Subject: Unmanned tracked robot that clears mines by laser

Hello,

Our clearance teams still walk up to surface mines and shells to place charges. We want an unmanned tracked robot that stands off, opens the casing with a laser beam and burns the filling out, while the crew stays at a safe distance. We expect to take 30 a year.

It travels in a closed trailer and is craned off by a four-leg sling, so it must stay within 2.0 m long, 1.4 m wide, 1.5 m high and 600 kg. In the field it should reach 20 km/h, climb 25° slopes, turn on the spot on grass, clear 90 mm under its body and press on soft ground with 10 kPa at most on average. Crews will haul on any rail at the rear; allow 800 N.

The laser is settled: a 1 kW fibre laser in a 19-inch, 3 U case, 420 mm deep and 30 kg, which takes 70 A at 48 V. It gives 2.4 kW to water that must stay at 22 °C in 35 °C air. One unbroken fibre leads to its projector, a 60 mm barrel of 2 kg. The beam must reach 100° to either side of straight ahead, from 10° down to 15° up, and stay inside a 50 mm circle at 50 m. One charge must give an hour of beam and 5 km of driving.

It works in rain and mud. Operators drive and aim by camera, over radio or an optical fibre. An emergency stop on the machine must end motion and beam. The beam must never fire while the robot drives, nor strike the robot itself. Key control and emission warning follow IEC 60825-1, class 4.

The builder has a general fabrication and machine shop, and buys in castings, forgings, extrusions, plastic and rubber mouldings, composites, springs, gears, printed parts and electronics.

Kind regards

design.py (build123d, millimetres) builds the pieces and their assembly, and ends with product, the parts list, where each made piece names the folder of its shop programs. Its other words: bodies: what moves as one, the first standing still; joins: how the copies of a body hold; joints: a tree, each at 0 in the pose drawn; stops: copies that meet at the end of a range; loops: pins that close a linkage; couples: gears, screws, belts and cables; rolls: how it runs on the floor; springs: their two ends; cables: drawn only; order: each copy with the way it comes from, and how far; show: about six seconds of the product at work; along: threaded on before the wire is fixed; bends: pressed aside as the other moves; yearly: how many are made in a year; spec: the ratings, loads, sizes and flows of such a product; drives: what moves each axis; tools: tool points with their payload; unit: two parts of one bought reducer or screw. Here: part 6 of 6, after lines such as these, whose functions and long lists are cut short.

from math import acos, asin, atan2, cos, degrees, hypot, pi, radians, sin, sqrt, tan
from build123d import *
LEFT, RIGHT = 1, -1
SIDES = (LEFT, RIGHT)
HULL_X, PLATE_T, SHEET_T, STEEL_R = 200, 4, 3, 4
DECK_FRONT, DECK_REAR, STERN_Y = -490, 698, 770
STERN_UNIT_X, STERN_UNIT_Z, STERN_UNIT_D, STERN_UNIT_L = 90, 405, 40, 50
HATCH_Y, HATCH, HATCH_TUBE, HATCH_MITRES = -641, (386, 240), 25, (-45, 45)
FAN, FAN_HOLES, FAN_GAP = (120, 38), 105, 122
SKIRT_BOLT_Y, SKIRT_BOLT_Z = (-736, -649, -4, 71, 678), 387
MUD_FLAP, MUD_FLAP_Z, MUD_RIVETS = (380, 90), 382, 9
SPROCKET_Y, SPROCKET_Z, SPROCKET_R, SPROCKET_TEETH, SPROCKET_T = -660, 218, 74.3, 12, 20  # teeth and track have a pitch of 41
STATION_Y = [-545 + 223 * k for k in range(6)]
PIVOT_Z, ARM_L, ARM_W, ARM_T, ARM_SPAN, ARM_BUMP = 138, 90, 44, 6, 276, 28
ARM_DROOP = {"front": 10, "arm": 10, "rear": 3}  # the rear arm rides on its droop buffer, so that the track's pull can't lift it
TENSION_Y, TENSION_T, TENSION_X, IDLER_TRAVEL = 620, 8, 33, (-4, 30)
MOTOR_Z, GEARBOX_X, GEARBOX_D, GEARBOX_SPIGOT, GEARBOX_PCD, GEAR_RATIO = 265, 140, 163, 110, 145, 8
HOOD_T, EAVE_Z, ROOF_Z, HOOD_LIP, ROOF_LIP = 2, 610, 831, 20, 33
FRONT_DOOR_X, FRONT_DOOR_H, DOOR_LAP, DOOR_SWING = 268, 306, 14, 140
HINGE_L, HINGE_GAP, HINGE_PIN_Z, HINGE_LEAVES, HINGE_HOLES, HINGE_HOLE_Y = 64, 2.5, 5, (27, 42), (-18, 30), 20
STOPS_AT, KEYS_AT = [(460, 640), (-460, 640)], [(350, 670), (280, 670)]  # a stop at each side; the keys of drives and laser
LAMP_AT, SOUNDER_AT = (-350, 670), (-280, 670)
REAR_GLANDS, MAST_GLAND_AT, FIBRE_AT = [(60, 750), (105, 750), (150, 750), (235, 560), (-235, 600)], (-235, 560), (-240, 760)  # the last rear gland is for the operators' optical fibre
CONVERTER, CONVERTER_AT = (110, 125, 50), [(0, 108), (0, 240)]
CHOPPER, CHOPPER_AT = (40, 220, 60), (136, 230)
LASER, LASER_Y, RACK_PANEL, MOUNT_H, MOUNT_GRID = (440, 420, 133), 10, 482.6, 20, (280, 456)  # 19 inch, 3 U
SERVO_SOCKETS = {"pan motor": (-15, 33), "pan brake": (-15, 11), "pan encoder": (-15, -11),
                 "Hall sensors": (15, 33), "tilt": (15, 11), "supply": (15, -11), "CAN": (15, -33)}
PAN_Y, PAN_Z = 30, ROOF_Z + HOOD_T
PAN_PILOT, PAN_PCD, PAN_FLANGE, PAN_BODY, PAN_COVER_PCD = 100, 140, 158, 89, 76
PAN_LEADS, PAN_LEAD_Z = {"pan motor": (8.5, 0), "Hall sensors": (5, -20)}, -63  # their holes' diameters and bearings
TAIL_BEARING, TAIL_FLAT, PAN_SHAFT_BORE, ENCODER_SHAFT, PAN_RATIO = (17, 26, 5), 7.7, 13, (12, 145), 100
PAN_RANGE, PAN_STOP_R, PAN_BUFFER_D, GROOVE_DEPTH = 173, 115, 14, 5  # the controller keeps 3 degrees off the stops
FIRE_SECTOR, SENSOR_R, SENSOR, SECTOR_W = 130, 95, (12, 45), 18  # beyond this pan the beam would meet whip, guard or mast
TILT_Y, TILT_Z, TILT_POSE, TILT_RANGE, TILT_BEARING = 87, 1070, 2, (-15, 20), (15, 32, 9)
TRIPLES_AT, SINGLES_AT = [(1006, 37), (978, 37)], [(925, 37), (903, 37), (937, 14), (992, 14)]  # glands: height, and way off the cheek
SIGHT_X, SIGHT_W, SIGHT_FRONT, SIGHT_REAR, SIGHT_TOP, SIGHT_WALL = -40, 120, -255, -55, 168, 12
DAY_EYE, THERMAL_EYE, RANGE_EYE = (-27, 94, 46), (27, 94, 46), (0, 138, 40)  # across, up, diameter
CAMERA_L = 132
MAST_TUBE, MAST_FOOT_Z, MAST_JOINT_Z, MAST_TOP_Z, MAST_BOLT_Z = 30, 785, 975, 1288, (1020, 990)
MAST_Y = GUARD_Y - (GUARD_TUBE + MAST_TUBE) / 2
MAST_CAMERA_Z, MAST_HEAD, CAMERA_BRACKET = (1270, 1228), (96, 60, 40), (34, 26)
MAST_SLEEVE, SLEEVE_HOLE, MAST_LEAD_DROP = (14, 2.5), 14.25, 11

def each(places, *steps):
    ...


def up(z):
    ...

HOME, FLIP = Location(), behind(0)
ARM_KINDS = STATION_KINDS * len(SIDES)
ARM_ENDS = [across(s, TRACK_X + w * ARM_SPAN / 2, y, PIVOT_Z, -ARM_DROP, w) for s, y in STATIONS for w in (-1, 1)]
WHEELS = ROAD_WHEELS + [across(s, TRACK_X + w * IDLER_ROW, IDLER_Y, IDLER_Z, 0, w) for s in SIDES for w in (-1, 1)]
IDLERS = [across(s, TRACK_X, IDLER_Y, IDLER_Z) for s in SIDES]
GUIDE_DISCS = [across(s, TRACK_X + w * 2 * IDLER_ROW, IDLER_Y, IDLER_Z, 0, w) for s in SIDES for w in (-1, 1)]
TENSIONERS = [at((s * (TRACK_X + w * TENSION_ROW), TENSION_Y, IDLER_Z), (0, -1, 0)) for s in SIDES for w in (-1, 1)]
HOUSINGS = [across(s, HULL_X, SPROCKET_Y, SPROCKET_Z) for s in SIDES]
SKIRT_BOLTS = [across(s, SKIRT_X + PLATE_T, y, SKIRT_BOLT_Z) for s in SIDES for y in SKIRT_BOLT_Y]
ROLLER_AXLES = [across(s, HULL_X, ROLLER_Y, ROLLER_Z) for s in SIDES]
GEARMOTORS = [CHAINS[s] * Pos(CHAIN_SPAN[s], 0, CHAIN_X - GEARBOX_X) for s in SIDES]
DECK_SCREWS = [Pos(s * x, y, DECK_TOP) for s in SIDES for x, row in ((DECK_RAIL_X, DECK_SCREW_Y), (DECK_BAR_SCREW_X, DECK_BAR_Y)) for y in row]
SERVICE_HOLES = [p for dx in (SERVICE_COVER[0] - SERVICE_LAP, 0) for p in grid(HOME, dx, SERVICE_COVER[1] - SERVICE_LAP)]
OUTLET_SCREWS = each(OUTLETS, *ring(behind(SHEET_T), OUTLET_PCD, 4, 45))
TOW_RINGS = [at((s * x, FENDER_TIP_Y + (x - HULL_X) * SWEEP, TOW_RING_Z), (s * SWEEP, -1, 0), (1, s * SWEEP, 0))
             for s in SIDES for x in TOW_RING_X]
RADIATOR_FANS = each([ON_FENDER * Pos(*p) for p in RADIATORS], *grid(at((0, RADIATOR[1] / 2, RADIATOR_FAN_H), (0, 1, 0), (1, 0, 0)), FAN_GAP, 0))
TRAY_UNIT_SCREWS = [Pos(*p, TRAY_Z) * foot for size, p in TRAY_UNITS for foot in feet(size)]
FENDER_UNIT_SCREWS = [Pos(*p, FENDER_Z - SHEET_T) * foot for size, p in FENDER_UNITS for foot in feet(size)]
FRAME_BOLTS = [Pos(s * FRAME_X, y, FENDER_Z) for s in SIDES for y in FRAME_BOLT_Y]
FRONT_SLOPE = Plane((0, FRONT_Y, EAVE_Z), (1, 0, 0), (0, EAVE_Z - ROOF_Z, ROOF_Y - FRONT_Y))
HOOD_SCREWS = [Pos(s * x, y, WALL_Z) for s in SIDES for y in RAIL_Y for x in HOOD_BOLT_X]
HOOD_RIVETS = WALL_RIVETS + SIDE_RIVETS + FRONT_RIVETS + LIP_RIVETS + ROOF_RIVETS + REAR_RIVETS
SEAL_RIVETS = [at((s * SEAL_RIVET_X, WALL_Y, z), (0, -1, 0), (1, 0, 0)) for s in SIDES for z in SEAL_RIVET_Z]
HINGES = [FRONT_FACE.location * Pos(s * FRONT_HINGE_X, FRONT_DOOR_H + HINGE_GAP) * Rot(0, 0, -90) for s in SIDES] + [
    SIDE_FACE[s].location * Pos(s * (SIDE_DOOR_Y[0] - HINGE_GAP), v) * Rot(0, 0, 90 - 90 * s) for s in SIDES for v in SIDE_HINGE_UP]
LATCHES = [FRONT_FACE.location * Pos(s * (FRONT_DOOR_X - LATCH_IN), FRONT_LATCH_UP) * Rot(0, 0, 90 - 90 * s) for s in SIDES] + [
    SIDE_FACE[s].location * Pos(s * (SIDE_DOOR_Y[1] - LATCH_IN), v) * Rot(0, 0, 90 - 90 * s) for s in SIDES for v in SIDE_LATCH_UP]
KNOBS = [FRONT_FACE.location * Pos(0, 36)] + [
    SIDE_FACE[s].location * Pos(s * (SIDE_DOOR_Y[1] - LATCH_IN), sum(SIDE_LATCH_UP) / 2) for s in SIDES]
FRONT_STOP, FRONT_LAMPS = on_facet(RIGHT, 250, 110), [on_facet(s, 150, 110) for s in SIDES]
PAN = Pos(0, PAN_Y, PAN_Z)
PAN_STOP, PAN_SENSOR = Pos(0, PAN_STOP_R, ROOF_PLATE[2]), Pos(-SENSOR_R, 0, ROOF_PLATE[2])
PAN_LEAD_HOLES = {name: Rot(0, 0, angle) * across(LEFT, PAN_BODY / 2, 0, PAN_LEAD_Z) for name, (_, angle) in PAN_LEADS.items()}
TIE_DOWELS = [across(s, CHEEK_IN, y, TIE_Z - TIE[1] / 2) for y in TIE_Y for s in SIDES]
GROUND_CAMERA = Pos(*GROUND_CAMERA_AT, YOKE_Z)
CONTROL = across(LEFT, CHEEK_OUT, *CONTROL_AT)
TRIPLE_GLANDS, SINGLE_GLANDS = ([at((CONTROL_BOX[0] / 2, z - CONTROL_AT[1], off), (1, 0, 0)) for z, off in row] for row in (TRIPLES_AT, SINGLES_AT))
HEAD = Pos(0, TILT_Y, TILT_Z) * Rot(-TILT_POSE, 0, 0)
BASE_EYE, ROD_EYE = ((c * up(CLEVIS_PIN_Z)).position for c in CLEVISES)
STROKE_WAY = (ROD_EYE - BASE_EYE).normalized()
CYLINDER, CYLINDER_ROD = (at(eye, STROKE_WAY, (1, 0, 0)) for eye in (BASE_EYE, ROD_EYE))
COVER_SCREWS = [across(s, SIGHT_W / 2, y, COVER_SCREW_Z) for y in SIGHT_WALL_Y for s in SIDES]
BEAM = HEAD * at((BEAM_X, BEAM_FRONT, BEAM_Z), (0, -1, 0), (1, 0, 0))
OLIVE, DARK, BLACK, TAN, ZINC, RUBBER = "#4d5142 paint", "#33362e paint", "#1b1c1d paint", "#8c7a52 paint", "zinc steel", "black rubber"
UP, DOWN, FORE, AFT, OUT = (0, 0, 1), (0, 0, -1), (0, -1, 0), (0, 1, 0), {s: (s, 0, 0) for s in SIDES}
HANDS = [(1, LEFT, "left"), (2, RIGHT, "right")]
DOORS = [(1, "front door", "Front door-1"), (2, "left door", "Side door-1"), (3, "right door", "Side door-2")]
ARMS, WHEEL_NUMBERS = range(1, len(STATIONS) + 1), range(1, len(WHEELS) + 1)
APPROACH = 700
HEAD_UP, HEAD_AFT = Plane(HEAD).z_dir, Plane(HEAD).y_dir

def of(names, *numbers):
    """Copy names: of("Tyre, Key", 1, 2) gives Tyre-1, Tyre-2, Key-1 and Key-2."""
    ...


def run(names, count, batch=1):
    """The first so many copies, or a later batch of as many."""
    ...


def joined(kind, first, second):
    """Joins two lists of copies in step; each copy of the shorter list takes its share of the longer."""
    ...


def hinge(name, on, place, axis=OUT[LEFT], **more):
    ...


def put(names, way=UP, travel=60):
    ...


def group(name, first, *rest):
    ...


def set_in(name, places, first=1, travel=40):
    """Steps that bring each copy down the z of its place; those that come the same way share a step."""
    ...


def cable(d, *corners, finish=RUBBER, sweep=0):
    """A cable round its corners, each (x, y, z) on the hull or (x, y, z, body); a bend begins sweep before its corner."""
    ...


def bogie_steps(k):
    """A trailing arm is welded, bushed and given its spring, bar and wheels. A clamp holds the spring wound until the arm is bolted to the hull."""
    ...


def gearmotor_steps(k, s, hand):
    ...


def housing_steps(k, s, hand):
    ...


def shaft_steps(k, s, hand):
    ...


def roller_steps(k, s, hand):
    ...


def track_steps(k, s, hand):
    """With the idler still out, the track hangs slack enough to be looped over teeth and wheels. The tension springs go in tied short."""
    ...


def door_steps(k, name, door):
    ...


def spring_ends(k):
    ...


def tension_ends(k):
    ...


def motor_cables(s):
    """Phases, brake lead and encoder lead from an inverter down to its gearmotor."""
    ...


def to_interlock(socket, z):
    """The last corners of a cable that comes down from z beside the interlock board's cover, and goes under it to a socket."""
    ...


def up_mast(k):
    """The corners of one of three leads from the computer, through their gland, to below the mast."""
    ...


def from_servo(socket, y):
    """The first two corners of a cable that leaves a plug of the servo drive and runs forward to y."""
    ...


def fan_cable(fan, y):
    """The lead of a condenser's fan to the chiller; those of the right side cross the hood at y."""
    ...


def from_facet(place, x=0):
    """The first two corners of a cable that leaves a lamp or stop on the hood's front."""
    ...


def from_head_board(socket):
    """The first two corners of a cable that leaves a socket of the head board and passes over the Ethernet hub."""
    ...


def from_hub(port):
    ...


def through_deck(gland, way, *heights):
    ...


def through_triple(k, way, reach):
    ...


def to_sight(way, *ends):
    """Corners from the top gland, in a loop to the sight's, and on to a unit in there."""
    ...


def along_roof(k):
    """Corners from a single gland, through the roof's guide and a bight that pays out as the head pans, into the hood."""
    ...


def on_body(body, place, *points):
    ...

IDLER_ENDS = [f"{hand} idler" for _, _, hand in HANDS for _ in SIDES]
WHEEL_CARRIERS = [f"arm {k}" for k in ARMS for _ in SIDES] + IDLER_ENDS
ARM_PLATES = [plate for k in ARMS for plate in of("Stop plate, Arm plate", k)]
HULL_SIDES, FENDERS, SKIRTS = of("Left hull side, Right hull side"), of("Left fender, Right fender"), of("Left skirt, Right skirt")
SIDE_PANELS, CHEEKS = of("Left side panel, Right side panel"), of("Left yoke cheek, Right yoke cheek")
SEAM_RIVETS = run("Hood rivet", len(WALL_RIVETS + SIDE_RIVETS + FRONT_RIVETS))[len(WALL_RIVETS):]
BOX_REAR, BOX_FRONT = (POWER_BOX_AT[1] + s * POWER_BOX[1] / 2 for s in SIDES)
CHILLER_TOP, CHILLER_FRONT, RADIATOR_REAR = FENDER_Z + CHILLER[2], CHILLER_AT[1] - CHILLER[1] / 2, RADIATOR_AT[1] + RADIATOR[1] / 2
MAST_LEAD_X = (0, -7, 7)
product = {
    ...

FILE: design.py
    # Every screw without a lock nut is set in medium threadlocker, which also seals those that pass the hull's or the control box's wall;
    #   the bearing housings, the lanterns, the roof plate and the hood's riveted laps are bedded in sealant; neither film is drawn
    "joins": [
        *[[piece, side, "weld"] for side in HULL_SIDES for piece in of("Belly, Nose shelf, Nose cover") + run("Bulkhead, Deck bar, Battery rail", 2)],
        *joined("weld", run("Deck bar", 2), of("Nose cover, Belly")),
        *joined("weld", run("Ring gusset", 2 * len(TOW_RINGS)), FENDERS),
        *joined("weld", run("Fender rail", 2), FENDERS),
        *joined("weld", run("Guard pad", 2) * 2, FENDERS + HULL_SIDES),
        *joined("weld", run("Battery rail, Bulkhead", 2) + of("Nose shelf"), of("Belly")),
        *joined("weld", of("Hatch plinth, Nose shelf") + run("Hatch stud", 4), of("Nose cover")),
        *joined("weld", run("Hatch long bar, Hatch short bar", 2), of("Hatch plinth")),
        *joined("weld", run("Hatch eye", 2), run("Hatch short bar", 2)),
        *[join for pieces in (FENDERS, run("Tow cheek", 2), run("Deck rail", 2), run("Oiler bracket", 2), of("Tension bracket", 1, 3),
                              *[run(name, len(ARMS)) for name in ("Stop pin", "Bump block", "Pivot socket")])
          for join in joined("weld", pieces, HULL_SIDES)],
        *joined("weld", of("Tension bracket", 2, 4), SKIRTS),
        *joined("weld", run("Stop stay", len(ARMS)) * 2, run("Stop pin, Pivot socket", len(ARMS))),
        *joined("weld", run("Skirt socket", len(ARMS)), SKIRTS),  # each is centred on its bolt hole by a stepped pin
        *joined("weld", run("Cap nut", 8), SKIRTS),
        *joined("weld", run("Hatch post", 4), of("Hatch lid")),
        *joined("weld", ARM_PLATES, run("Arm tube", len(ARMS))),
        *joined("weld", run("Wheel stub, Arm boss", len(ARM_ENDS)), ARM_PLATES * 2),
        *joined("weld", run("Droop block", len(ARMS)), run("Stop plate", len(ARMS))),
        *[join for pieces in (run("Track sprocket", 4), run("Inner stub shaft", 2), run("Outer stub shaft", 2))
          for join in joined("weld", pieces, run("Drive tube", 2))],  # welded between centres, then straightened
        *joined("weld", run("Frame post", 4), run("Frame foot", 2)),
        *joined("weld", run("Frame post", 4) + of("Frame rail", 1, 1, 2, 2), run("Frame beam", 2) * 4),
        *joined("weld", run("Cross rail", 4), run("Side rail", 2)),
        *joined("weld", run("Side rail", 2), SIDE_PANELS),
        *joined("weld", of("Cross rail", 1, 3, 2, 4), run("Louvre panel", 2) + of("Rear panel") * 2),
        *joined("weld", of("Rear panel, Front frame"), of("Roof")),
        *joined("weld", run("Louvre panel", 2), of("Soffit")),
        *joined("press", run("Filter stud", 4), of("Rear panel")),
        *[join for pieces in (run("Guard foot", 2), of("Guard bar"), run("Hoop leg", 2)) for join in joined("weld", pieces, run("Guard post", 2))],
        *joined("weld", run("Hoop leg", 2), of("Hoop bar")),
        *joined("weld", of("Guard bar, Hoop bar") + run("Mast plate", 2), of("Mast foot")),
        *joined("weld", of("Mast cap") + run("Mast sleeve", 2), of("Mast")),
        *joined("press", run("Tray nut", 4), run("Bulkhead", 2)),
        *joined("press", run("Hood nut", len(HOOD_SCREWS)), FENDERS),
        *joined("press", run("Laser mount nut", 4) + run("Service nut", len(SERVICE_HOLES)), of("Deck")),
        *joined("press", run("Grille nut", 4), of("Nose cover")),
        *joined("press", of("Guide nut, Encoder shaft, Pan buffer"), of("Roof, Turntable, Pan stop")),
        *joined("crimp", run("Skirt rivet nut", len(SKIRT_BOLTS)), FENDERS),
        *joined("press", run("Arm bush", len(ARM_ENDS)), run("Arm boss", len(ARM_ENDS))),
        *joined("press", run("Chain wheel", 4), run("Inner stub shaft, Gearbox output", 2)),
        *joined("press", run("Wheel bearing outer", len(WHEELS)), run("Wheel hub", len(WHEELS))),
        *joined("glue", run("Tyre", len(WHEELS)), run("Wheel hub", len(WHEELS))),
        *joined("press", run("Shaft seal", 2), run("Bearing housing", 2)),
        *joined("press", run("Shaft bearing inner", 2), run("Inner stub shaft", 2)),
        *joined("press", run("Cap bearing inner, Cap bearing outer", 2), run("Outer stub shaft, Cap ring", 2)),
        *joined("press", run("Roller bearing outer", 4), run("Return roller", 2)),
        *joined("press", run("Tilt lug, Tilt bearing inner", 2), of("Tilt shaft")),
        *joined("press", run("Dowel", 10), of("Turntable", 1, 1) + of("Yoke tie", 1, 1, 2, 2) + run("Tilt lug, Saddle", 2)),
        *joined("press", of("Tail bearing inner, Tail bearing outer"), of("Pan shaft, Pan cover")),
        *joined("glue", of("Pan stator, Pan rotor, Tilt encoder magnet"), of("Pan housing, Pan shaft, Tilt shaft")),
        *joined("glue", run("Sight seal", 2), of("Sight floor")),
        # Blind rivets are pulled, and their tails swell behind the sheets
        *joined("stake", SEAM_RIVETS, SIDE_PANELS + of("Front frame") * 2),
        *joined("stake", SEAM_RIVETS, of("Left facet, Right facet") * 2),
        *joined("snap", run("Hub circlip", len(WHEELS)), run("Wheel hub", len(WHEELS))),
        *joined("snap", run("Wheel circlip", len(ARM_ENDS)), run("Wheel stub", len(ARM_ENDS))),
        *joined("snap", run("Roller circlip, Shaft circlip, Housing circlip, Gearbox circlip", 2),
                run("Roller axle, Inner stub shaft, Bearing housing, Gearbox output", 2)),
        *joined("clamp", run("Saddle cap", 2), of("Projector")),
        *joined("glue", run("Radiator seal", 2), run("Radiator", 2)),
        *joined("glue", run("Side gasket, Hood seal", 2) + of("Front gasket, Sill seal"), SIDE_PANELS + of("Soffit, Rear panel, Front frame, Front door")),
        *joined("magnet", run("Hatch magnet", 4), run("Hatch stud", 4)),  # the lid is drawn forward by hand to reach the filter; the grille needs a key
        ["Hatch filter-1", "Hatch grille-1", "rests"],
        ["Aerial foot-1", "Left fender-1", "magnet"],
    ],
    "joints": [
        *[hinge(f"{hand} {name}", "hull", places[k - 1]) for k, _, hand in HANDS for name, places in (
            ("track", HOUSINGS), ("gearbox", GEARMOTORS), ("rotor", GEARMOTORS), ("roller", ROLLER_AXLES))],
        hinge("pan", "hull", PAN, UP, range=(-PAN_RANGE, PAN_RANGE)),
        hinge("pan rotor", "hull", PAN, UP),
        hinge("tilt", "pan", HEAD, OUT[RIGHT], range=[end - TILT_POSE for end in TILT_RANGE]),
        hinge("cylinder", "pan", CYLINDER),
        {"name": "rod", "type": "slide", "on": "cylinder", "moves": "rod", "at": ROD_EYE, "axis": STROKE_WAY, "range": (-50, 50)},
        *[hinge(f"arm {k}", "hull", ARM_ENDS[2 * k - 1], range=(-ARM_DROOP[kind], ARM_BUMP)) for k, kind in zip(ARMS, ARM_KINDS)],
        *[{"name": f"{hand} idler", "type": "slide", "on": "hull", "moves": f"{hand} idler", "at": IDLERS[k - 1].position, "axis": AFT,
           "range": (0, IDLER_TRAVEL[1])} for k, _, hand in HANDS],
        *[hinge(f"wheel {k}", WHEEL_CARRIERS[k - 1], WHEELS[k - 1]) for k in WHEEL_NUMBERS],
        *[hinge(f"guide {k}", IDLER_ENDS[k - 1], place) for k, place in enumerate(GUIDE_DISCS, 1)],
        *[hinge(name, "hull", HINGES[2 * k - 1] * up(HINGE_PIN_Z), -Plane(HINGES[2 * k - 1]).y_dir, range=(0, DOOR_SWING),
                holds_by=of("Hinge door leaf, Hinge fixed leaf", 2 * k), after={f"latch {n}": 90 for n in (2 * k - 1, 2 * k)}) for k, name, _ in DOORS],
        *[hinge(f"latch {k}", DOORS[(k - 1) // 2][1], place, Plane(place).z_dir, holds_by=of("Latch wing, Latch barrel", k))
          for k, place in enumerate(LATCHES, 1)],
    ],
    "stops": [
        *[{"joint": f"arm {k}", "at": ARM_BUMP, "between": of("Wheel stub", 2 * k - 1) + of("Bump stop", k)} for k in ARMS],
        *[{"joint": f"arm {k}", "at": -ARM_DROOP[kind], "between": of("Droop buffer, Stop pin", k)} for k, kind in zip(ARMS, ARM_KINDS)],
        *[{"joint": f"{hand} idler", "at": 0, "between": of("Thrust pad, Tension screw", 2 * k)} for k, _, hand in HANDS],
        *[{"joint": f"{hand} idler", "at": IDLER_TRAVEL[1], "between": of("Idler axle", k) + of("Tension bracket", 2 * k)} for k, _, hand in HANDS],
        *[{"joint": "pan", "at": s * PAN_RANGE, "between": of("Turntable, Pan buffer")} for s in SIDES],
        *[{"joint": name, "at": DOOR_SWING, "between": of("Hinge door leaf, Hinge fixed leaf", 2 * k)} for k, name, _ in DOORS],
    ],
    "bends": [pair for k in ARMS for pair in (of("Bump stop", k) + of("Wheel stub", 2 * k - 1), of("Droop buffer, Stop pin", k))],
    "loops": [{"between": ["rod", "tilt"], "at": ROD_EYE, "axis": OUT[LEFT]}],
    "couples": [
        *[{"follows": f"{hand} gearbox", "drive": f"{hand} track", "between": of("Chain wheel", k + 2, k), "belt": f"{hand.title()} chain-1"}
          for k, _, hand in HANDS],
        *[{"follows": f"{hand} rotor", "drive": f"{hand} gearbox", "ratio": GEAR_RATIO, "between": of("Traction rotor, Gearbox output", k),
           "unit": True} for k, _, hand in HANDS],
        *[{"follows": f"wheel {n}", "drive": f"{hand} track", "between": of("Tyre", n) + of("Track sprocket", 2 * k), "belt": f"Track-{k}"}
          for k, s, hand in HANDS for n in WHEEL_NUMBERS if s * WHEELS[n - 1].position.X > 0],
        {"follows": "pan rotor", "drive": "pan", "ratio": -PAN_RATIO, "between": of("Pan reducer input, Pan reducer output"), "unit": True},
    ],
    "rolls": {"along": FORE, "wheels": []},
    "springs": [*map(spring_ends, ARMS), *map(tension_ends, range(1, len(TENSIONERS) + 1))],
    # A track's rated 120 N m pulls 1530 N up to 11 km/h: at 600 kg a slope of 25 degrees, while a pivot turn on grass takes the peak. With its field weakened
    #   the motor goes on at 5 kW to 5080 degrees a second, which is 25 km/h.
    "drives": [
        *[{"joint": f"{hand} track", "by": of("Traction motor, Traction rotor", k), "rated": 120, "peak": 180, "speed": 5080, "brake": True}
          for k, _, hand in HANDS],
        {"joint": "pan", "by": of("Pan stator, Pan rotor"), "rated": 24, "peak": 54, "speed": 30, "brake": True},
        {"joint": "tilt", "by": of("Tilt cylinder, Tilt cylinder rod"), "rated": 30, "peak": 60, "speed": 20, "brake": True},
    ],
    "tools": [{"on": "Projector window-1", "at": BEAM.position, "payload_kg": 0}],  # the beam is the tool; the head carries only its optics
    # Rails: 51.2 V, 250 A, 400 A peak, from the battery (35 mm2) through the isolator to the power box's main fuse. Fused branches ahead of the
    #   main contactor serve the first converter and the charging socket; those behind it, both inverters (125 A each, 190 A peak, 25 mm2), the
    #   chiller with the condensers' fans (25 A), the second converter and, through a contactor of its own, the laser (70 A). The first converter
    #   gives 24 V, 20 A to the interlock board, which fuses it for computer, hull fans and head board; that gives 24 V, 1 A to the Ethernet hub,
    #   12 V, 2 A to rangefinder and focus drive, and 5 V to the tilt encoder. The second gives 24 V, 20 A to the servo drive alone (2.5 mm2).
    # The braking chopper lies across the bus behind the main contactor (25 mm2) and needs no enable. When a stop at speed ends the field
    #   weakening, it holds the motors' 116 V down to 62 until the brakes have slowed them; the 14 kJ of 600 kg are under half of what it takes.
    # Cooling: water at 22 C from the chiller through the laser and back; refrigerant from the chiller through the left radiator and the
    #   right one. The hood's air, 0.12 m3/s a side, comes in by the rear filters and leaves by the radiators 13 K warmer; the hull's comes
    #   in by the hatch and leaves by the outlet vents.
    # Track motors, brakes and encoders: each on its inverter, by a phase cable, a brake lead and an encoder lead.
    # Pan motor (3 x 1.5 mm2), its Hall sensors, brake and encoder: the servo drive, by a cable each; all stand on the hull, so none twists.
    #   Tilt actuator (1.5 mm2) with its brake and encoder: the servo drive, by one cable in the roof's bight. Tilt encoder, rangefinder and
    #   focus drive: the head board.
    # Day camera, thermal imager and ground camera: each by its own lead to the Ethernet hub, and that by its own to the computer.
    # The three stop buttons and the first key lie in series with the relays that feed the main contactor, so a stop cuts all four drives and
    #   the beam, and lets every brake fall. The second key, set before departure, arms the laser. A changeover relay on the interlock board,
    #   switched by the computer once both tracks stand still, then enables either the inverters, or lamps and sounder and, by a timer relay 5 s later, the beam.
    #   The sector sensor feeds the relay of the beam's enable. Hull fans: an output of that board; chiller's flow: an input.
    # Mast cameras, navigation aerial, radio and fibre converter: the computer, which commands the rest by CAN and Ethernet.
    # Leads pass glands and mast with bare crimped contacts, which then click into their keyed plugs, and come out again.
    "cables": [
        cable(12, (25, 345, 376), (25, 345, 497), (25, 600, 497), (82, 650, STERN_UNIT_Z), (82, STERN_Y - STERN_UNIT_L, STERN_UNIT_Z), finish="red plastic"),
        *[cable(d, (x, STERN_Y - STERN_UNIT_L, STERN_UNIT_Z), (x, BOX_REAR, STERN_UNIT_Z), finish=finish)
          for d, x, finish in ((12, 98, "red plastic"), (9, -82, "red plastic"), (9, -98, RUBBER))],
        cable(12, (-25, 345, 376), (-25, 345, 440), (-25, BOX_FRONT, 440)),
        *[cable(d, (s * x, BOX_FRONT, 400), (s * x, 35, 400), finish=finish)
          for s in SIDES for d, x, finish in ((11, 105, "red plastic"), (11, 85, RUBBER), (5, 66, RUBBER))],
        *motor_cables(LEFT), *motor_cables(RIGHT),
        *[cable(11, (110, BOX_FRONT, z), (110, 400, z), (130, 365, z), (130, CHOPPER_AT[1] + CHOPPER[1] / 2, z), finish=finish)
          for z, finish in ((416, "red plastic"), (430, RUBBER))],
        cable(8, (50, BOX_FRONT, 470), (50, 150, 470), (50, 150, 438)),
        cable(8, (0, BOX_FRONT, 410), (0, CONVERTER_AT[1][1] + CONVERTER[1] / 2, 410)),
        cable(16, (84, BOX_FRONT, 465), *through_deck(0, 0, 465, 610), (84, -202, 610), sweep=42),
        cable(9, (104, BOX_FRONT, 463), *through_deck(0, 1, 463, 695), (200, -80, 695), (370, -30, 695), (370, -30, CHILLER_TOP)),
        cable(7, (-50, 130, 438), (-50, 130, 472), (-99, 40, 472), *through_deck(1, 0, 472, 690), (-200, -80, 690), (-380, 40, 690),
              *to_interlock("supply", 600)),
        cable(7, (-90, BOX_FRONT, 462), *through_deck(1, 1, 462, 690), (-188, -80, 690), (-320, 40, 690), *to_interlock("power box", 600)),
        *[cable(4, (s * FAN_GAP / 2, HATCH_Y + FAN[0] / 2, 488), (s * FAN_GAP / 2, -520, 488), *through_deck(1, way, 488, 700),
                (-180 - 5 * s, -80, 700), (-310, 20 - 5 * s, 700), *to_interlock(f"fan {way - 2}", 600)) for way, s in ((3, RIGHT), (4, LEFT))],
        cable(6, (-440, 40, 455), (-440, 100, 455), (-445, 160, 510), *to_interlock("computer", 510)),
        cable(6, (-490, 40, 428), (-490, 90, 428)),
        cable(6, (-440, 40, 428), (-440, 190, 428), (-470, 215, 428), (-470, 240, 428)),
        *[cable(5, (x, 315, z), (x, 285, z), *to_interlock(socket, 600)) for socket, (x, z) in (("lamp", LAMP_AT), ("sounder", SOUNDER_AT))],
        *[cable(5, (x, 315, z), (x, y, z), (-300, y, z), *to_interlock(socket, 600)) for socket, (x, z), y in zip(
            ("stop 1", "stop 2", "key 1", "key 2"), STOPS_AT + KEYS_AT, (255, 255, 265, 280))],
        cable(5, *from_facet(FRONT_STOP), (-310, -60, 630), *to_interlock("stop 3", 600)),
        cable(5, *from_facet(FRONT_LAMPS[1], -7), (-335, -260, 650), (-305, -60, 640), *to_interlock("front lamp", 600)),
        cable(5, *from_facet(FRONT_LAMPS[0]), (300, -275, 785), (-300, -275, 785), *from_facet(FRONT_LAMPS[1], 7)[::-1]),
        cable(4, *on_body("hull", PAN * PAN_SENSOR, (0, 0, 1 - SENSOR[1]), (0, 0, -100)), (-330, 130, 730), *to_interlock("sector", 640)),
        cable(6, (-190, 220, 570), (-190, 255, 570), (-290, 235, 560), *to_interlock("laser", 530)),
        *map(fan_cable, RADIATOR_FANS, (-85, -95) * 2),
        cable(5, (420, 220, CHILLER_TOP), (420, 220, 700), (-325, 220, 700), *to_interlock("chiller", 640)),
        *[cable(12, (340, y, CHILLER_TOP), (340, y, 655), (LASER[0] / 2, y, 655), finish="#2a5ea8 plastic") for y in (0, 30)],
        *[cable(10, *corners) for corners in (
            [(500, CHILLER_FRONT, 540), (500, -100, 540), (525, -160, 540), (525, RADIATOR_REAR, 540)],
            [(300, -232, 600), (300, -232, 720), (-300, -232, 720), (-300, -232, 600)],
            [(-525, RADIATOR_REAR, 560), (-525, -150, 560), (-330, -150, 720), (330, -150, 720), (330, -40, 720), (330, -40, CHILLER_TOP)])],
        cable(7, (-510, 190, 428), (-510, 215, 428), (-510, 215, 520), (-400, 325, 535), (235, 325, 560), (235, 420, 560),
              (330, 560, 414), (440, 690, 416), (466, 690, 416)),
        *[cable(4, *up_mast(k), (MAST_LEAD_X[k], MAST_Y + 9.5, z), (0, MAST_Y - 4, z), (0, MAST_Y - MAST_TUBE / 2 - HOOD_T, z))
          for k, z in enumerate(z - MAST_LEAD_DROP for z in MAST_CAMERA_Z)],
        cable(4, *up_mast(2), (MAST_LEAD_X[2], MAST_Y + 9.5, 1100), (MAST_LEAD_X[2], MAST_Y + 4, MAST_TOP_Z + PLATE_T)),
        cable(4, *from_head_board("hub"), *from_hub(3)[::-1]),
        cable(4, *from_head_board("rangefinder"), *to_sight(0, (0, -95, RANGE_EYE[1] - RANGE_EYE[2] / 2)), sweep=70),
        *[cable(4, *from_hub(way - 1), *to_sight(way, (eye[0] / 2, SIGHT_FRONT + SIGHT_WALL + CAMERA_L, eye[1])), sweep=70)
          for way, eye in ((1, THERMAL_EYE), (2, DAY_EYE))],
        cable(4, *from_head_board("focus"), *through_triple(1, 0, 185), *on_body("tilt", BEAM, (0, -45, -400), (0, -45, -240), (0, -23, -240)), sweep=40),
        cable(4, *from_head_board("tilt"), *through_triple(1, 2, 106), (-66, 200, 975, "pan"), (-66, TILT_Y, 1000, "pan"),
              (-66, TILT_Y, TILT_Z - 19, "pan"), sweep=35),
        cable(4, *from_hub(2), *through_triple(1, 1, 112), *on_body("pan", GROUND_CAMERA, (0, 260, 26), (0, 28, 26)), sweep=35),
        cable(7, *from_servo("supply", -50), *through_deck(1, 2, 710, 464), (-70, 60, 482), (-50, 260, 482), (-50, 260, 438), sweep=44),
        cable(4, *from_servo("CAN", 70), (-372, 70, 687), *to_interlock("servo", 600)),
        *[cable(PAN_LEADS[name][0] - 1, *from_servo(name, y), *on_body("hull", PAN * PAN_LEAD_HOLES[name], (0, 0, 65), (0, 0, 28 - PAN_BODY / 2)))
          for name, y in (("pan motor", PAN_Y), ("Hall sensors", -8))],
        *[cable(4, *from_servo(name, PAN_Y), (100, PAN_Y, z), (28, PAN_Y, z)) for name, z in (("pan brake", 742), ("pan encoder", 722))],
        cable(7, *on_body("cylinder", CYLINDER, (0, 59, 30), (0, 95, 30)), (0, 260, 1015, "pan"),
              *on_body("pan", CONTROL * SINGLE_GLANDS[3], (0, 0, 166), (0, 0, -50)), *on_body("pan", CONTROL * SINGLE_GLANDS[2], (0, 0, -50)),
              *along_roof(2), (360, 280, 731), (360, 55, 731), *from_servo("tilt", 55)[::-1], sweep=44),
        cable(7, *from_hub(4), *on_body("pan", CONTROL * SINGLE_GLANDS[0], (0, 0, -50)), *along_roof(0),
              (-330, 300, 750), (-345, 90, 750), (-345, 90, 455), (-345, 40, 455), sweep=44),
        cable(7, *from_head_board("supply"), *on_body("pan", CONTROL * SINGLE_GLANDS[1], (0, 0, -50)), *along_roof(1),
              (-310, 270, 740), *to_interlock("turret", 640), sweep=44),
        cable(10, *on_body("tilt", BEAM, (0, 0, -385), (0, 0, -450)), (58, 560, 975), (55, 700, 836), (130, 705, 545), (FIBRE_AT[0], 705, 545),
              *[(FIBRE_AT[0], y, FIBRE_AT[1]) for y in (545, -220)], (FIBRE_AT[0], -450, 650), (150, -450, 650), (150, -202, 650),
              finish="#d8b02a plastic", sweep=150),  # the beam's fibre; its bight behind the hood pays out as the head pans
    ],
    "order": [  # each weldment is coated before anything is bolted to it
        {"put": of("Belly")}, put(run("Battery rail", 2), UP, 420), *[put([side], OUT[s]) for side, s in zip(HULL_SIDES, SIDES)],
        put(run("Oiler bracket", 2), UP, 240),
        *[group(f"bulkhead {k}", of("Bulkhead", k), put(run("Tray nut", 2, k), DOWN)) for k in (1, 2)],
        put(["@bulkhead 1"], UP, 420), put(["@bulkhead 2"], UP, 420), put(of("Nose shelf"), FORE, 90),
        {"put": run("Deck bar", 2), "path": [(0, -10, 0), (0, 0, 60)]}, put(run("Deck rail", 2)),
        group("nose", of("Nose cover"), put(run("Grille nut", 4), DOWN, 120)), put(["@nose"], UP, 120), put(of("Hatch plinth") + run("Hatch stud", 4)),
        put(run("Hatch long bar", 2)), put(run("Hatch short bar", 2)),
        *[put(names, OUT[s]) for k, s, _ in HANDS for names in (
            of("Tow cheek, Hatch eye", k) + of("Tension bracket", 2 * k - 1) + run("Stop pin, Bump block", len(STATION_Y), k), [FENDERS[k - 1]],
            run("Pivot socket", len(STATION_Y), k), run("Stop stay", len(STATION_Y), k), run("Skirt rivet nut", len(SKIRT_BOLT_Y), k))],
        put(run("Ring gusset", 2 * len(TOW_RINGS)) + run("Guard pad", 2) + run("Hood nut", len(HOOD_SCREWS)), DOWN), put(run("Fender rail", 2)),
        *set_in("Tow ring", TOW_RINGS), *set_in("Tow ring nut", each(TOW_RINGS, FLIP)),
        put(run("Lifting eye", 2)), put(run("Lifting eye nut, Drain valve", 2), DOWN),
        {"put": run("Drain nut", 2), "path": [(0, 0, 40), (0, -70, 0), (0, 0, 460)]},
        put(run("Mud flap", 2), AFT), put(run("Mud flap strip", 2), AFT), put(run("Mud flap rivet", 2 * MUD_RIVETS), AFT),
        *[step for side in HANDS for step in housing_steps(*side)],
        put(run("Bump stop", len(ARMS)), DOWN), *[step for k in ARMS for step in bogie_steps(k)],
        *[step for stage in (roller_steps, gearmotor_steps, shaft_steps) for side in HANDS for step in stage(*side)],
        group("hatch", of("Hatch lid"), put(run("Hatch post", 4), DOWN), put(run("Hatch magnet", 4), DOWN)),
        group("grille", of("Hatch grille"), put(run("Hull fan", 2), DOWN), put(run("Hull fan screw", 8)), put(run("Hull fan nut", 8), DOWN)),
        put(["@grille"], UP, 90), put(run("Grille screw", 4)), put(of("Hatch filter")),
        put(of("Battery isolator, Charging socket"), AFT, 80), {"put": run("Stern nut", 2), "path": [(0, -110, 0), (0, 0, 420)]},

        put(of("Battery"), UP, 420), put(run("Battery screw", 4), UP, 420),
        group("tray", of("Power tray"), put(run("Inverter, Converter", 2) + of("Power box, Braking chopper")),
              put(run("Tray unit screw", len(TRAY_UNIT_SCREWS)), DOWN)),
        put(["@tray"], UP, 220), put(run("Tray screw", 4), UP, 220),
        group("deck", of("Deck"), put(run("Laser mount nut", 4) + run("Service nut", len(SERVICE_HOLES)), DOWN),
              put(of("Power gland, Signal gland")), put(run("Deck gland nut", 2), DOWN)),
        group("service cover", of("Service cover"), put(run("Outlet vent", 2)), put(run("Outlet screw", len(OUTLET_SCREWS)), DOWN)),
        put(of("Deck gasket")), put(run("Deck spacer", len(DECK_SCREWS)) + run("Eye spacer", 2)),
        put(["@deck"], UP, 80), put(run("Deck screw", len(DECK_SCREWS)) + run("Lashing eye", 2) + run("Laser mount", 4), UP, 90),
        put(of("Service gasket")), put(run("Service spacer", len(SERVICE_HOLES))), put(["@service cover"]), put(run("Service screw", len(SERVICE_HOLES))),
        put(of("Laser source")), put(run("Laser screw", 4), UP, 160),
        *[put(of("Radiator", k) + run("Fan", 2, k), UP, 280) for k, _, _ in HANDS], put(run("Radiator seal", 2), FORE),
        put(of("Chiller, Computer, Radio, Fibre converter") + run("Standoff", 4), UP, 280),
        put(run("Fender unit screw", len(FENDER_UNIT_SCREWS)), DOWN),
        *[put(names, UP, 280) for names in (of("Interlock board"), run("Cover standoff", 4), of("Board cover"), run("Board screw", 4))],
        group("frame", run("Frame foot", 2), put(run("Frame post", 4)), put(run("Frame beam", 2)), put(run("Frame rail", 2))),
        put(["@frame"], UP, 280), put(run("Frame bolt", len(FRAME_BOLTS))), put(run("Frame nut", len(FRAME_BOLTS)), DOWN),
        put(of("Servo drive") + run("Servo plug", len(SERVO_SOCKETS)), OUT[LEFT], 300), put(run("Servo drive screw", 2), FORE),

        group("hood", run("Side rail", 2), put(run("Cross rail", 4)), put(run("Louvre panel", 2), AFT), put(of("Rear panel"), FORE),
              put(run("Filter stud", 4), AFT), *[put(run("Corner angle", 2, k), OUT[s]) for k, s, _ in HANDS],
              put(of("Soffit"), UP, 100), *[put([panel], OUT[s]) for panel, s in zip(SIDE_PANELS, SIDES)],
              put(of("Left facet, Right facet"), FORE), put(of("Front frame"), FRONT_SLOPE.z_dir), put(of("Roof")), put(of("Guide nut"), DOWN),
              *set_in("Hood rivet", HOOD_RIVETS),
              *set_in("Hinge shim", HINGES[2:]), *set_in("Hinge shim", HINGES, first=5), *set_in("Front gasket", KNOBS[:1]), *set_in("Side gasket", KNOBS[1:]),
              put(of("Hood seal"), AFT), put(run("Seal strip", 2), AFT), *set_in("Seal rivet", SEAL_RIVETS),
              put(of("Hood seal", 2), FORE), put(of("Cable guide")), put(of("Guide screw")),
              put(run("Louvre filter", 2), FORE), put(run("Filter holder", 2), FORE), put(run("Filter nut", 4), FORE),
              *[step for door in DOORS for step in door_steps(*door)],
              put(run("Stop button, Key switch", 2) + of("Warning lamp, Sounder, Fibre gland, Mast gland") + run("Rear gland", len(REAR_GLANDS)), AFT),
              put(run("Stop contacts, Key contacts", 2) + of("Lamp holder, Sounder body, Fibre gland nut")
                  + run("Rear gland nut", len(REAR_GLANDS) + 1), FORE),
              *set_in("Stop button", [FRONT_STOP], first=3), *set_in("Warning lamp", FRONT_LAMPS, first=2),
              *[{"put": [name], "path": [-Plane(place).z_dir * 25, (0, 200, 0), (0, 0, -450)]} for name, place in zip(
                  of("Stop contacts", 3) + of("Lamp holder", 2, 3), [FRONT_STOP, *FRONT_LAMPS])]),  # over the soffit
        put(["@hood"], UP, 440), put(run("Hood screw", len(HOOD_SCREWS)), UP, 40),

        group("pan rotor", of("Pan shaft"), put(of("Pan rotor"), DOWN)),
        group("pan cover", of("Pan cover"), put(of("Tail bearing inner, Tail bearing outer"))),
        group("turntable", of("Turntable"), put(of("Encoder shaft"), DOWN), put(run("Dowel", 2))),

        group("pan drive", of("Pan housing"), put(of("Pan stator, Pan windings, Pan Hall sensors"), DOWN),
              put(of("Pan reducer, Pan reducer output, Pan reducer input")),
              put(run("Reducer screw", 12)), put(["@pan rotor"], DOWN), put(run("Pan shaft screw", 6), DOWN), put(["@pan cover"], DOWN),
              put(run("Pan cover screw", 4), DOWN), put(of("Pan brake, Pan brake disc"), DOWN), put(of("Roof plate")),
              put(run("Pan housing screw", 6) + of("Pan seal, Pan stop")), put(of("Pan buffer")), put(["@turntable"], UP, 150),
              put(run("Turntable screw", 12)), put(of("Pan encoder, Pan encoder ring"), DOWN), put(of("Encoder screw"), OUT[RIGHT]),
              put(run("Pan brake screw", 3) + of("Sector sensor"), DOWN), put(of("Sensor nut"), DOWN)),
        put(["@pan drive"], UP, 140), put(run("Roof bolt", 4)),
        put(run("Yoke block", 2)), put(run("Block screw", 4)),
        group("left cheek", of("Left yoke cheek"), put(of("Tilt wave washer"), OUT[RIGHT])),
        group("front tie", of("Yoke tie"), *set_in("Dowel", TIE_DOWELS[:2], first=3)),
        group("rear tie", of("Yoke tie", 2), *set_in("Dowel", TIE_DOWELS[2:], first=5), put(of("Clevis")), put(run("Lower clevis screw", 2), DOWN)),
        *[group(f"saddle {k}", of("Saddle", k), put(of("Dowel", 8 + k), -HEAD_UP)) for k in (1, 2)],
        group("cradle", of("Tilt shaft"),
              *[put(of(name, k), OUT[s]) for name in ("Tilt lug", "Tilt shim", "Tilt bearing inner, Tilt bearing outer") for k, s, _ in HANDS],
              put(of("Dowel", 7, 8), HEAD_UP), put(of("Cradle"), HEAD_UP), put(run("Lug screw", 4), HEAD_UP),
              put(["@saddle 1"], HEAD_UP), put(["@saddle 2"], HEAD_UP),
              put(of("Clevis", 2) + run("Saddle screw", 4), -HEAD_UP), put(run("Upper clevis screw", 2), HEAD_UP)),
        group("sight", of("Sight floor"), *[put(of("Sight seal", k), OUT[-s], 20) for k, s, _ in HANDS],
              put(of("Day camera, Day camera lens"), HEAD_UP), put(of("Thermal imager, Thermal imager lens"), HEAD_UP),
              put(run("Camera screw", 4), -HEAD_UP), put(of("Sight face"), -HEAD_AFT), put(of("Rangefinder, Rangefinder lens"), HEAD_AFT, 210),
              put(of("Sight back"), HEAD_AFT), put(run("Rangefinder screw", 2) + of("Triple gland", 3), HEAD_AFT),
              put(run("Sight face screw", 2) + of("Purge screw"), -HEAD_AFT),
              put(of("Sight cover"), HEAD_UP, 130), *set_in("Sight cover screw", COVER_SCREWS)),
        group("head", ["@cradle"], put(run("Sight spacer", 4), HEAD_UP), put(["@sight"], HEAD_UP), put(run("Sight screw", 4), -HEAD_UP),
              put(of("Projector, Projector bezel, Projector ring, Projector window"), HEAD_UP, 130),
              put(run("Saddle cap", 2), HEAD_UP, 100), put(run("Saddle cap screw", 4), HEAD_UP, 100)),
        put(of("Right yoke cheek"), OUT[RIGHT]), put(["@front tie"], OUT[LEFT]), put(["@rear tie"], OUT[LEFT]), put(run("Cheek screw", 6, 2), OUT[RIGHT]),
        put(["@head"], OUT[LEFT]), put(["@left cheek"], OUT[LEFT]), put(run("Cheek screw", 6), OUT[LEFT]),
        put(of("Tilt cylinder, Tilt cylinder rod"), FORE, 300), put(run("Clevis pin", 2), OUT[RIGHT], 100),
        put(of("Tilt encoder magnet"), OUT[RIGHT]), put(of("Tilt encoder"), OUT[RIGHT]), put(run("Tilt encoder screw", 2), OUT[RIGHT]),
        put(of("Ground camera")), put(run("Ground camera screw", 2)),
        *[put(names, OUT[LEFT], 80) for names in (
            of("Control box"), run("Control box screw", 3) + run("Standoff", 4, 2), of("Ethernet hub, Head board"),
            run("Ethernet hub screw", 2) + run("Board screw", 4, 2) + of("Control gasket"), of("Control lid"), run("Control lid screw", 4))],
        put(run("Triple gland", len(TRIPLES_AT)) + run("Cable gland", len(SINGLES_AT)), AFT),

        group("guard", run("Guard foot", 2), put(run("Guard post", 2)), put(of("Guard bar") + run("Hoop leg", 2), FORE), put(of("Hoop bar")),
              put(of("Mast foot"), FORE), *[put(of("Mast plate", k), OUT[s]) for k, s, _ in HANDS]),
        put(["@guard"], AFT, 120), put(run("Guard bolt", 4)), put(run("Guard nut", 4), DOWN, 30),
        group("mast", of("Mast"), put(run("Mast sleeve", 2), OUT[LEFT]), put(of("Mast cap")), put(of("Navigation aerial")),
              put(run("Mast head screw", 2), DOWN), put(run("Camera bracket", 2), FORE), put(run("Mast camera", 2), FORE),
              put(run("Mast camera screw", 2), AFT)),
        put(["@mast"], UP, 80), put(run("Mast bolt", 2), OUT[RIGHT]), put(of("Mast nut"), OUT[LEFT]), put(of("Mast knob"), OUT[LEFT]),
        put(of("Aerial foot, Aerial whip")), put(["@hatch"], FORE, 260),
        *[step for side in HANDS for step in track_steps(*side)],
    ],
    "show": [
        {"move": {"roll": APPROACH, **{f"{hand} track": round(degrees(APPROACH / SPROCKET_R)) for _, _, hand in HANDS}}, "seconds": 1.8},
        {"move": {"pan": 50, "tilt": 12}, "seconds": 1.5},
        {"move": {"pan": 15, "tilt": -14}, "seconds": 1.5},
        {"light": True, "seconds": 1.2},
    ],
    "spec": {"grams": 517000, "volts": 51.2},
}
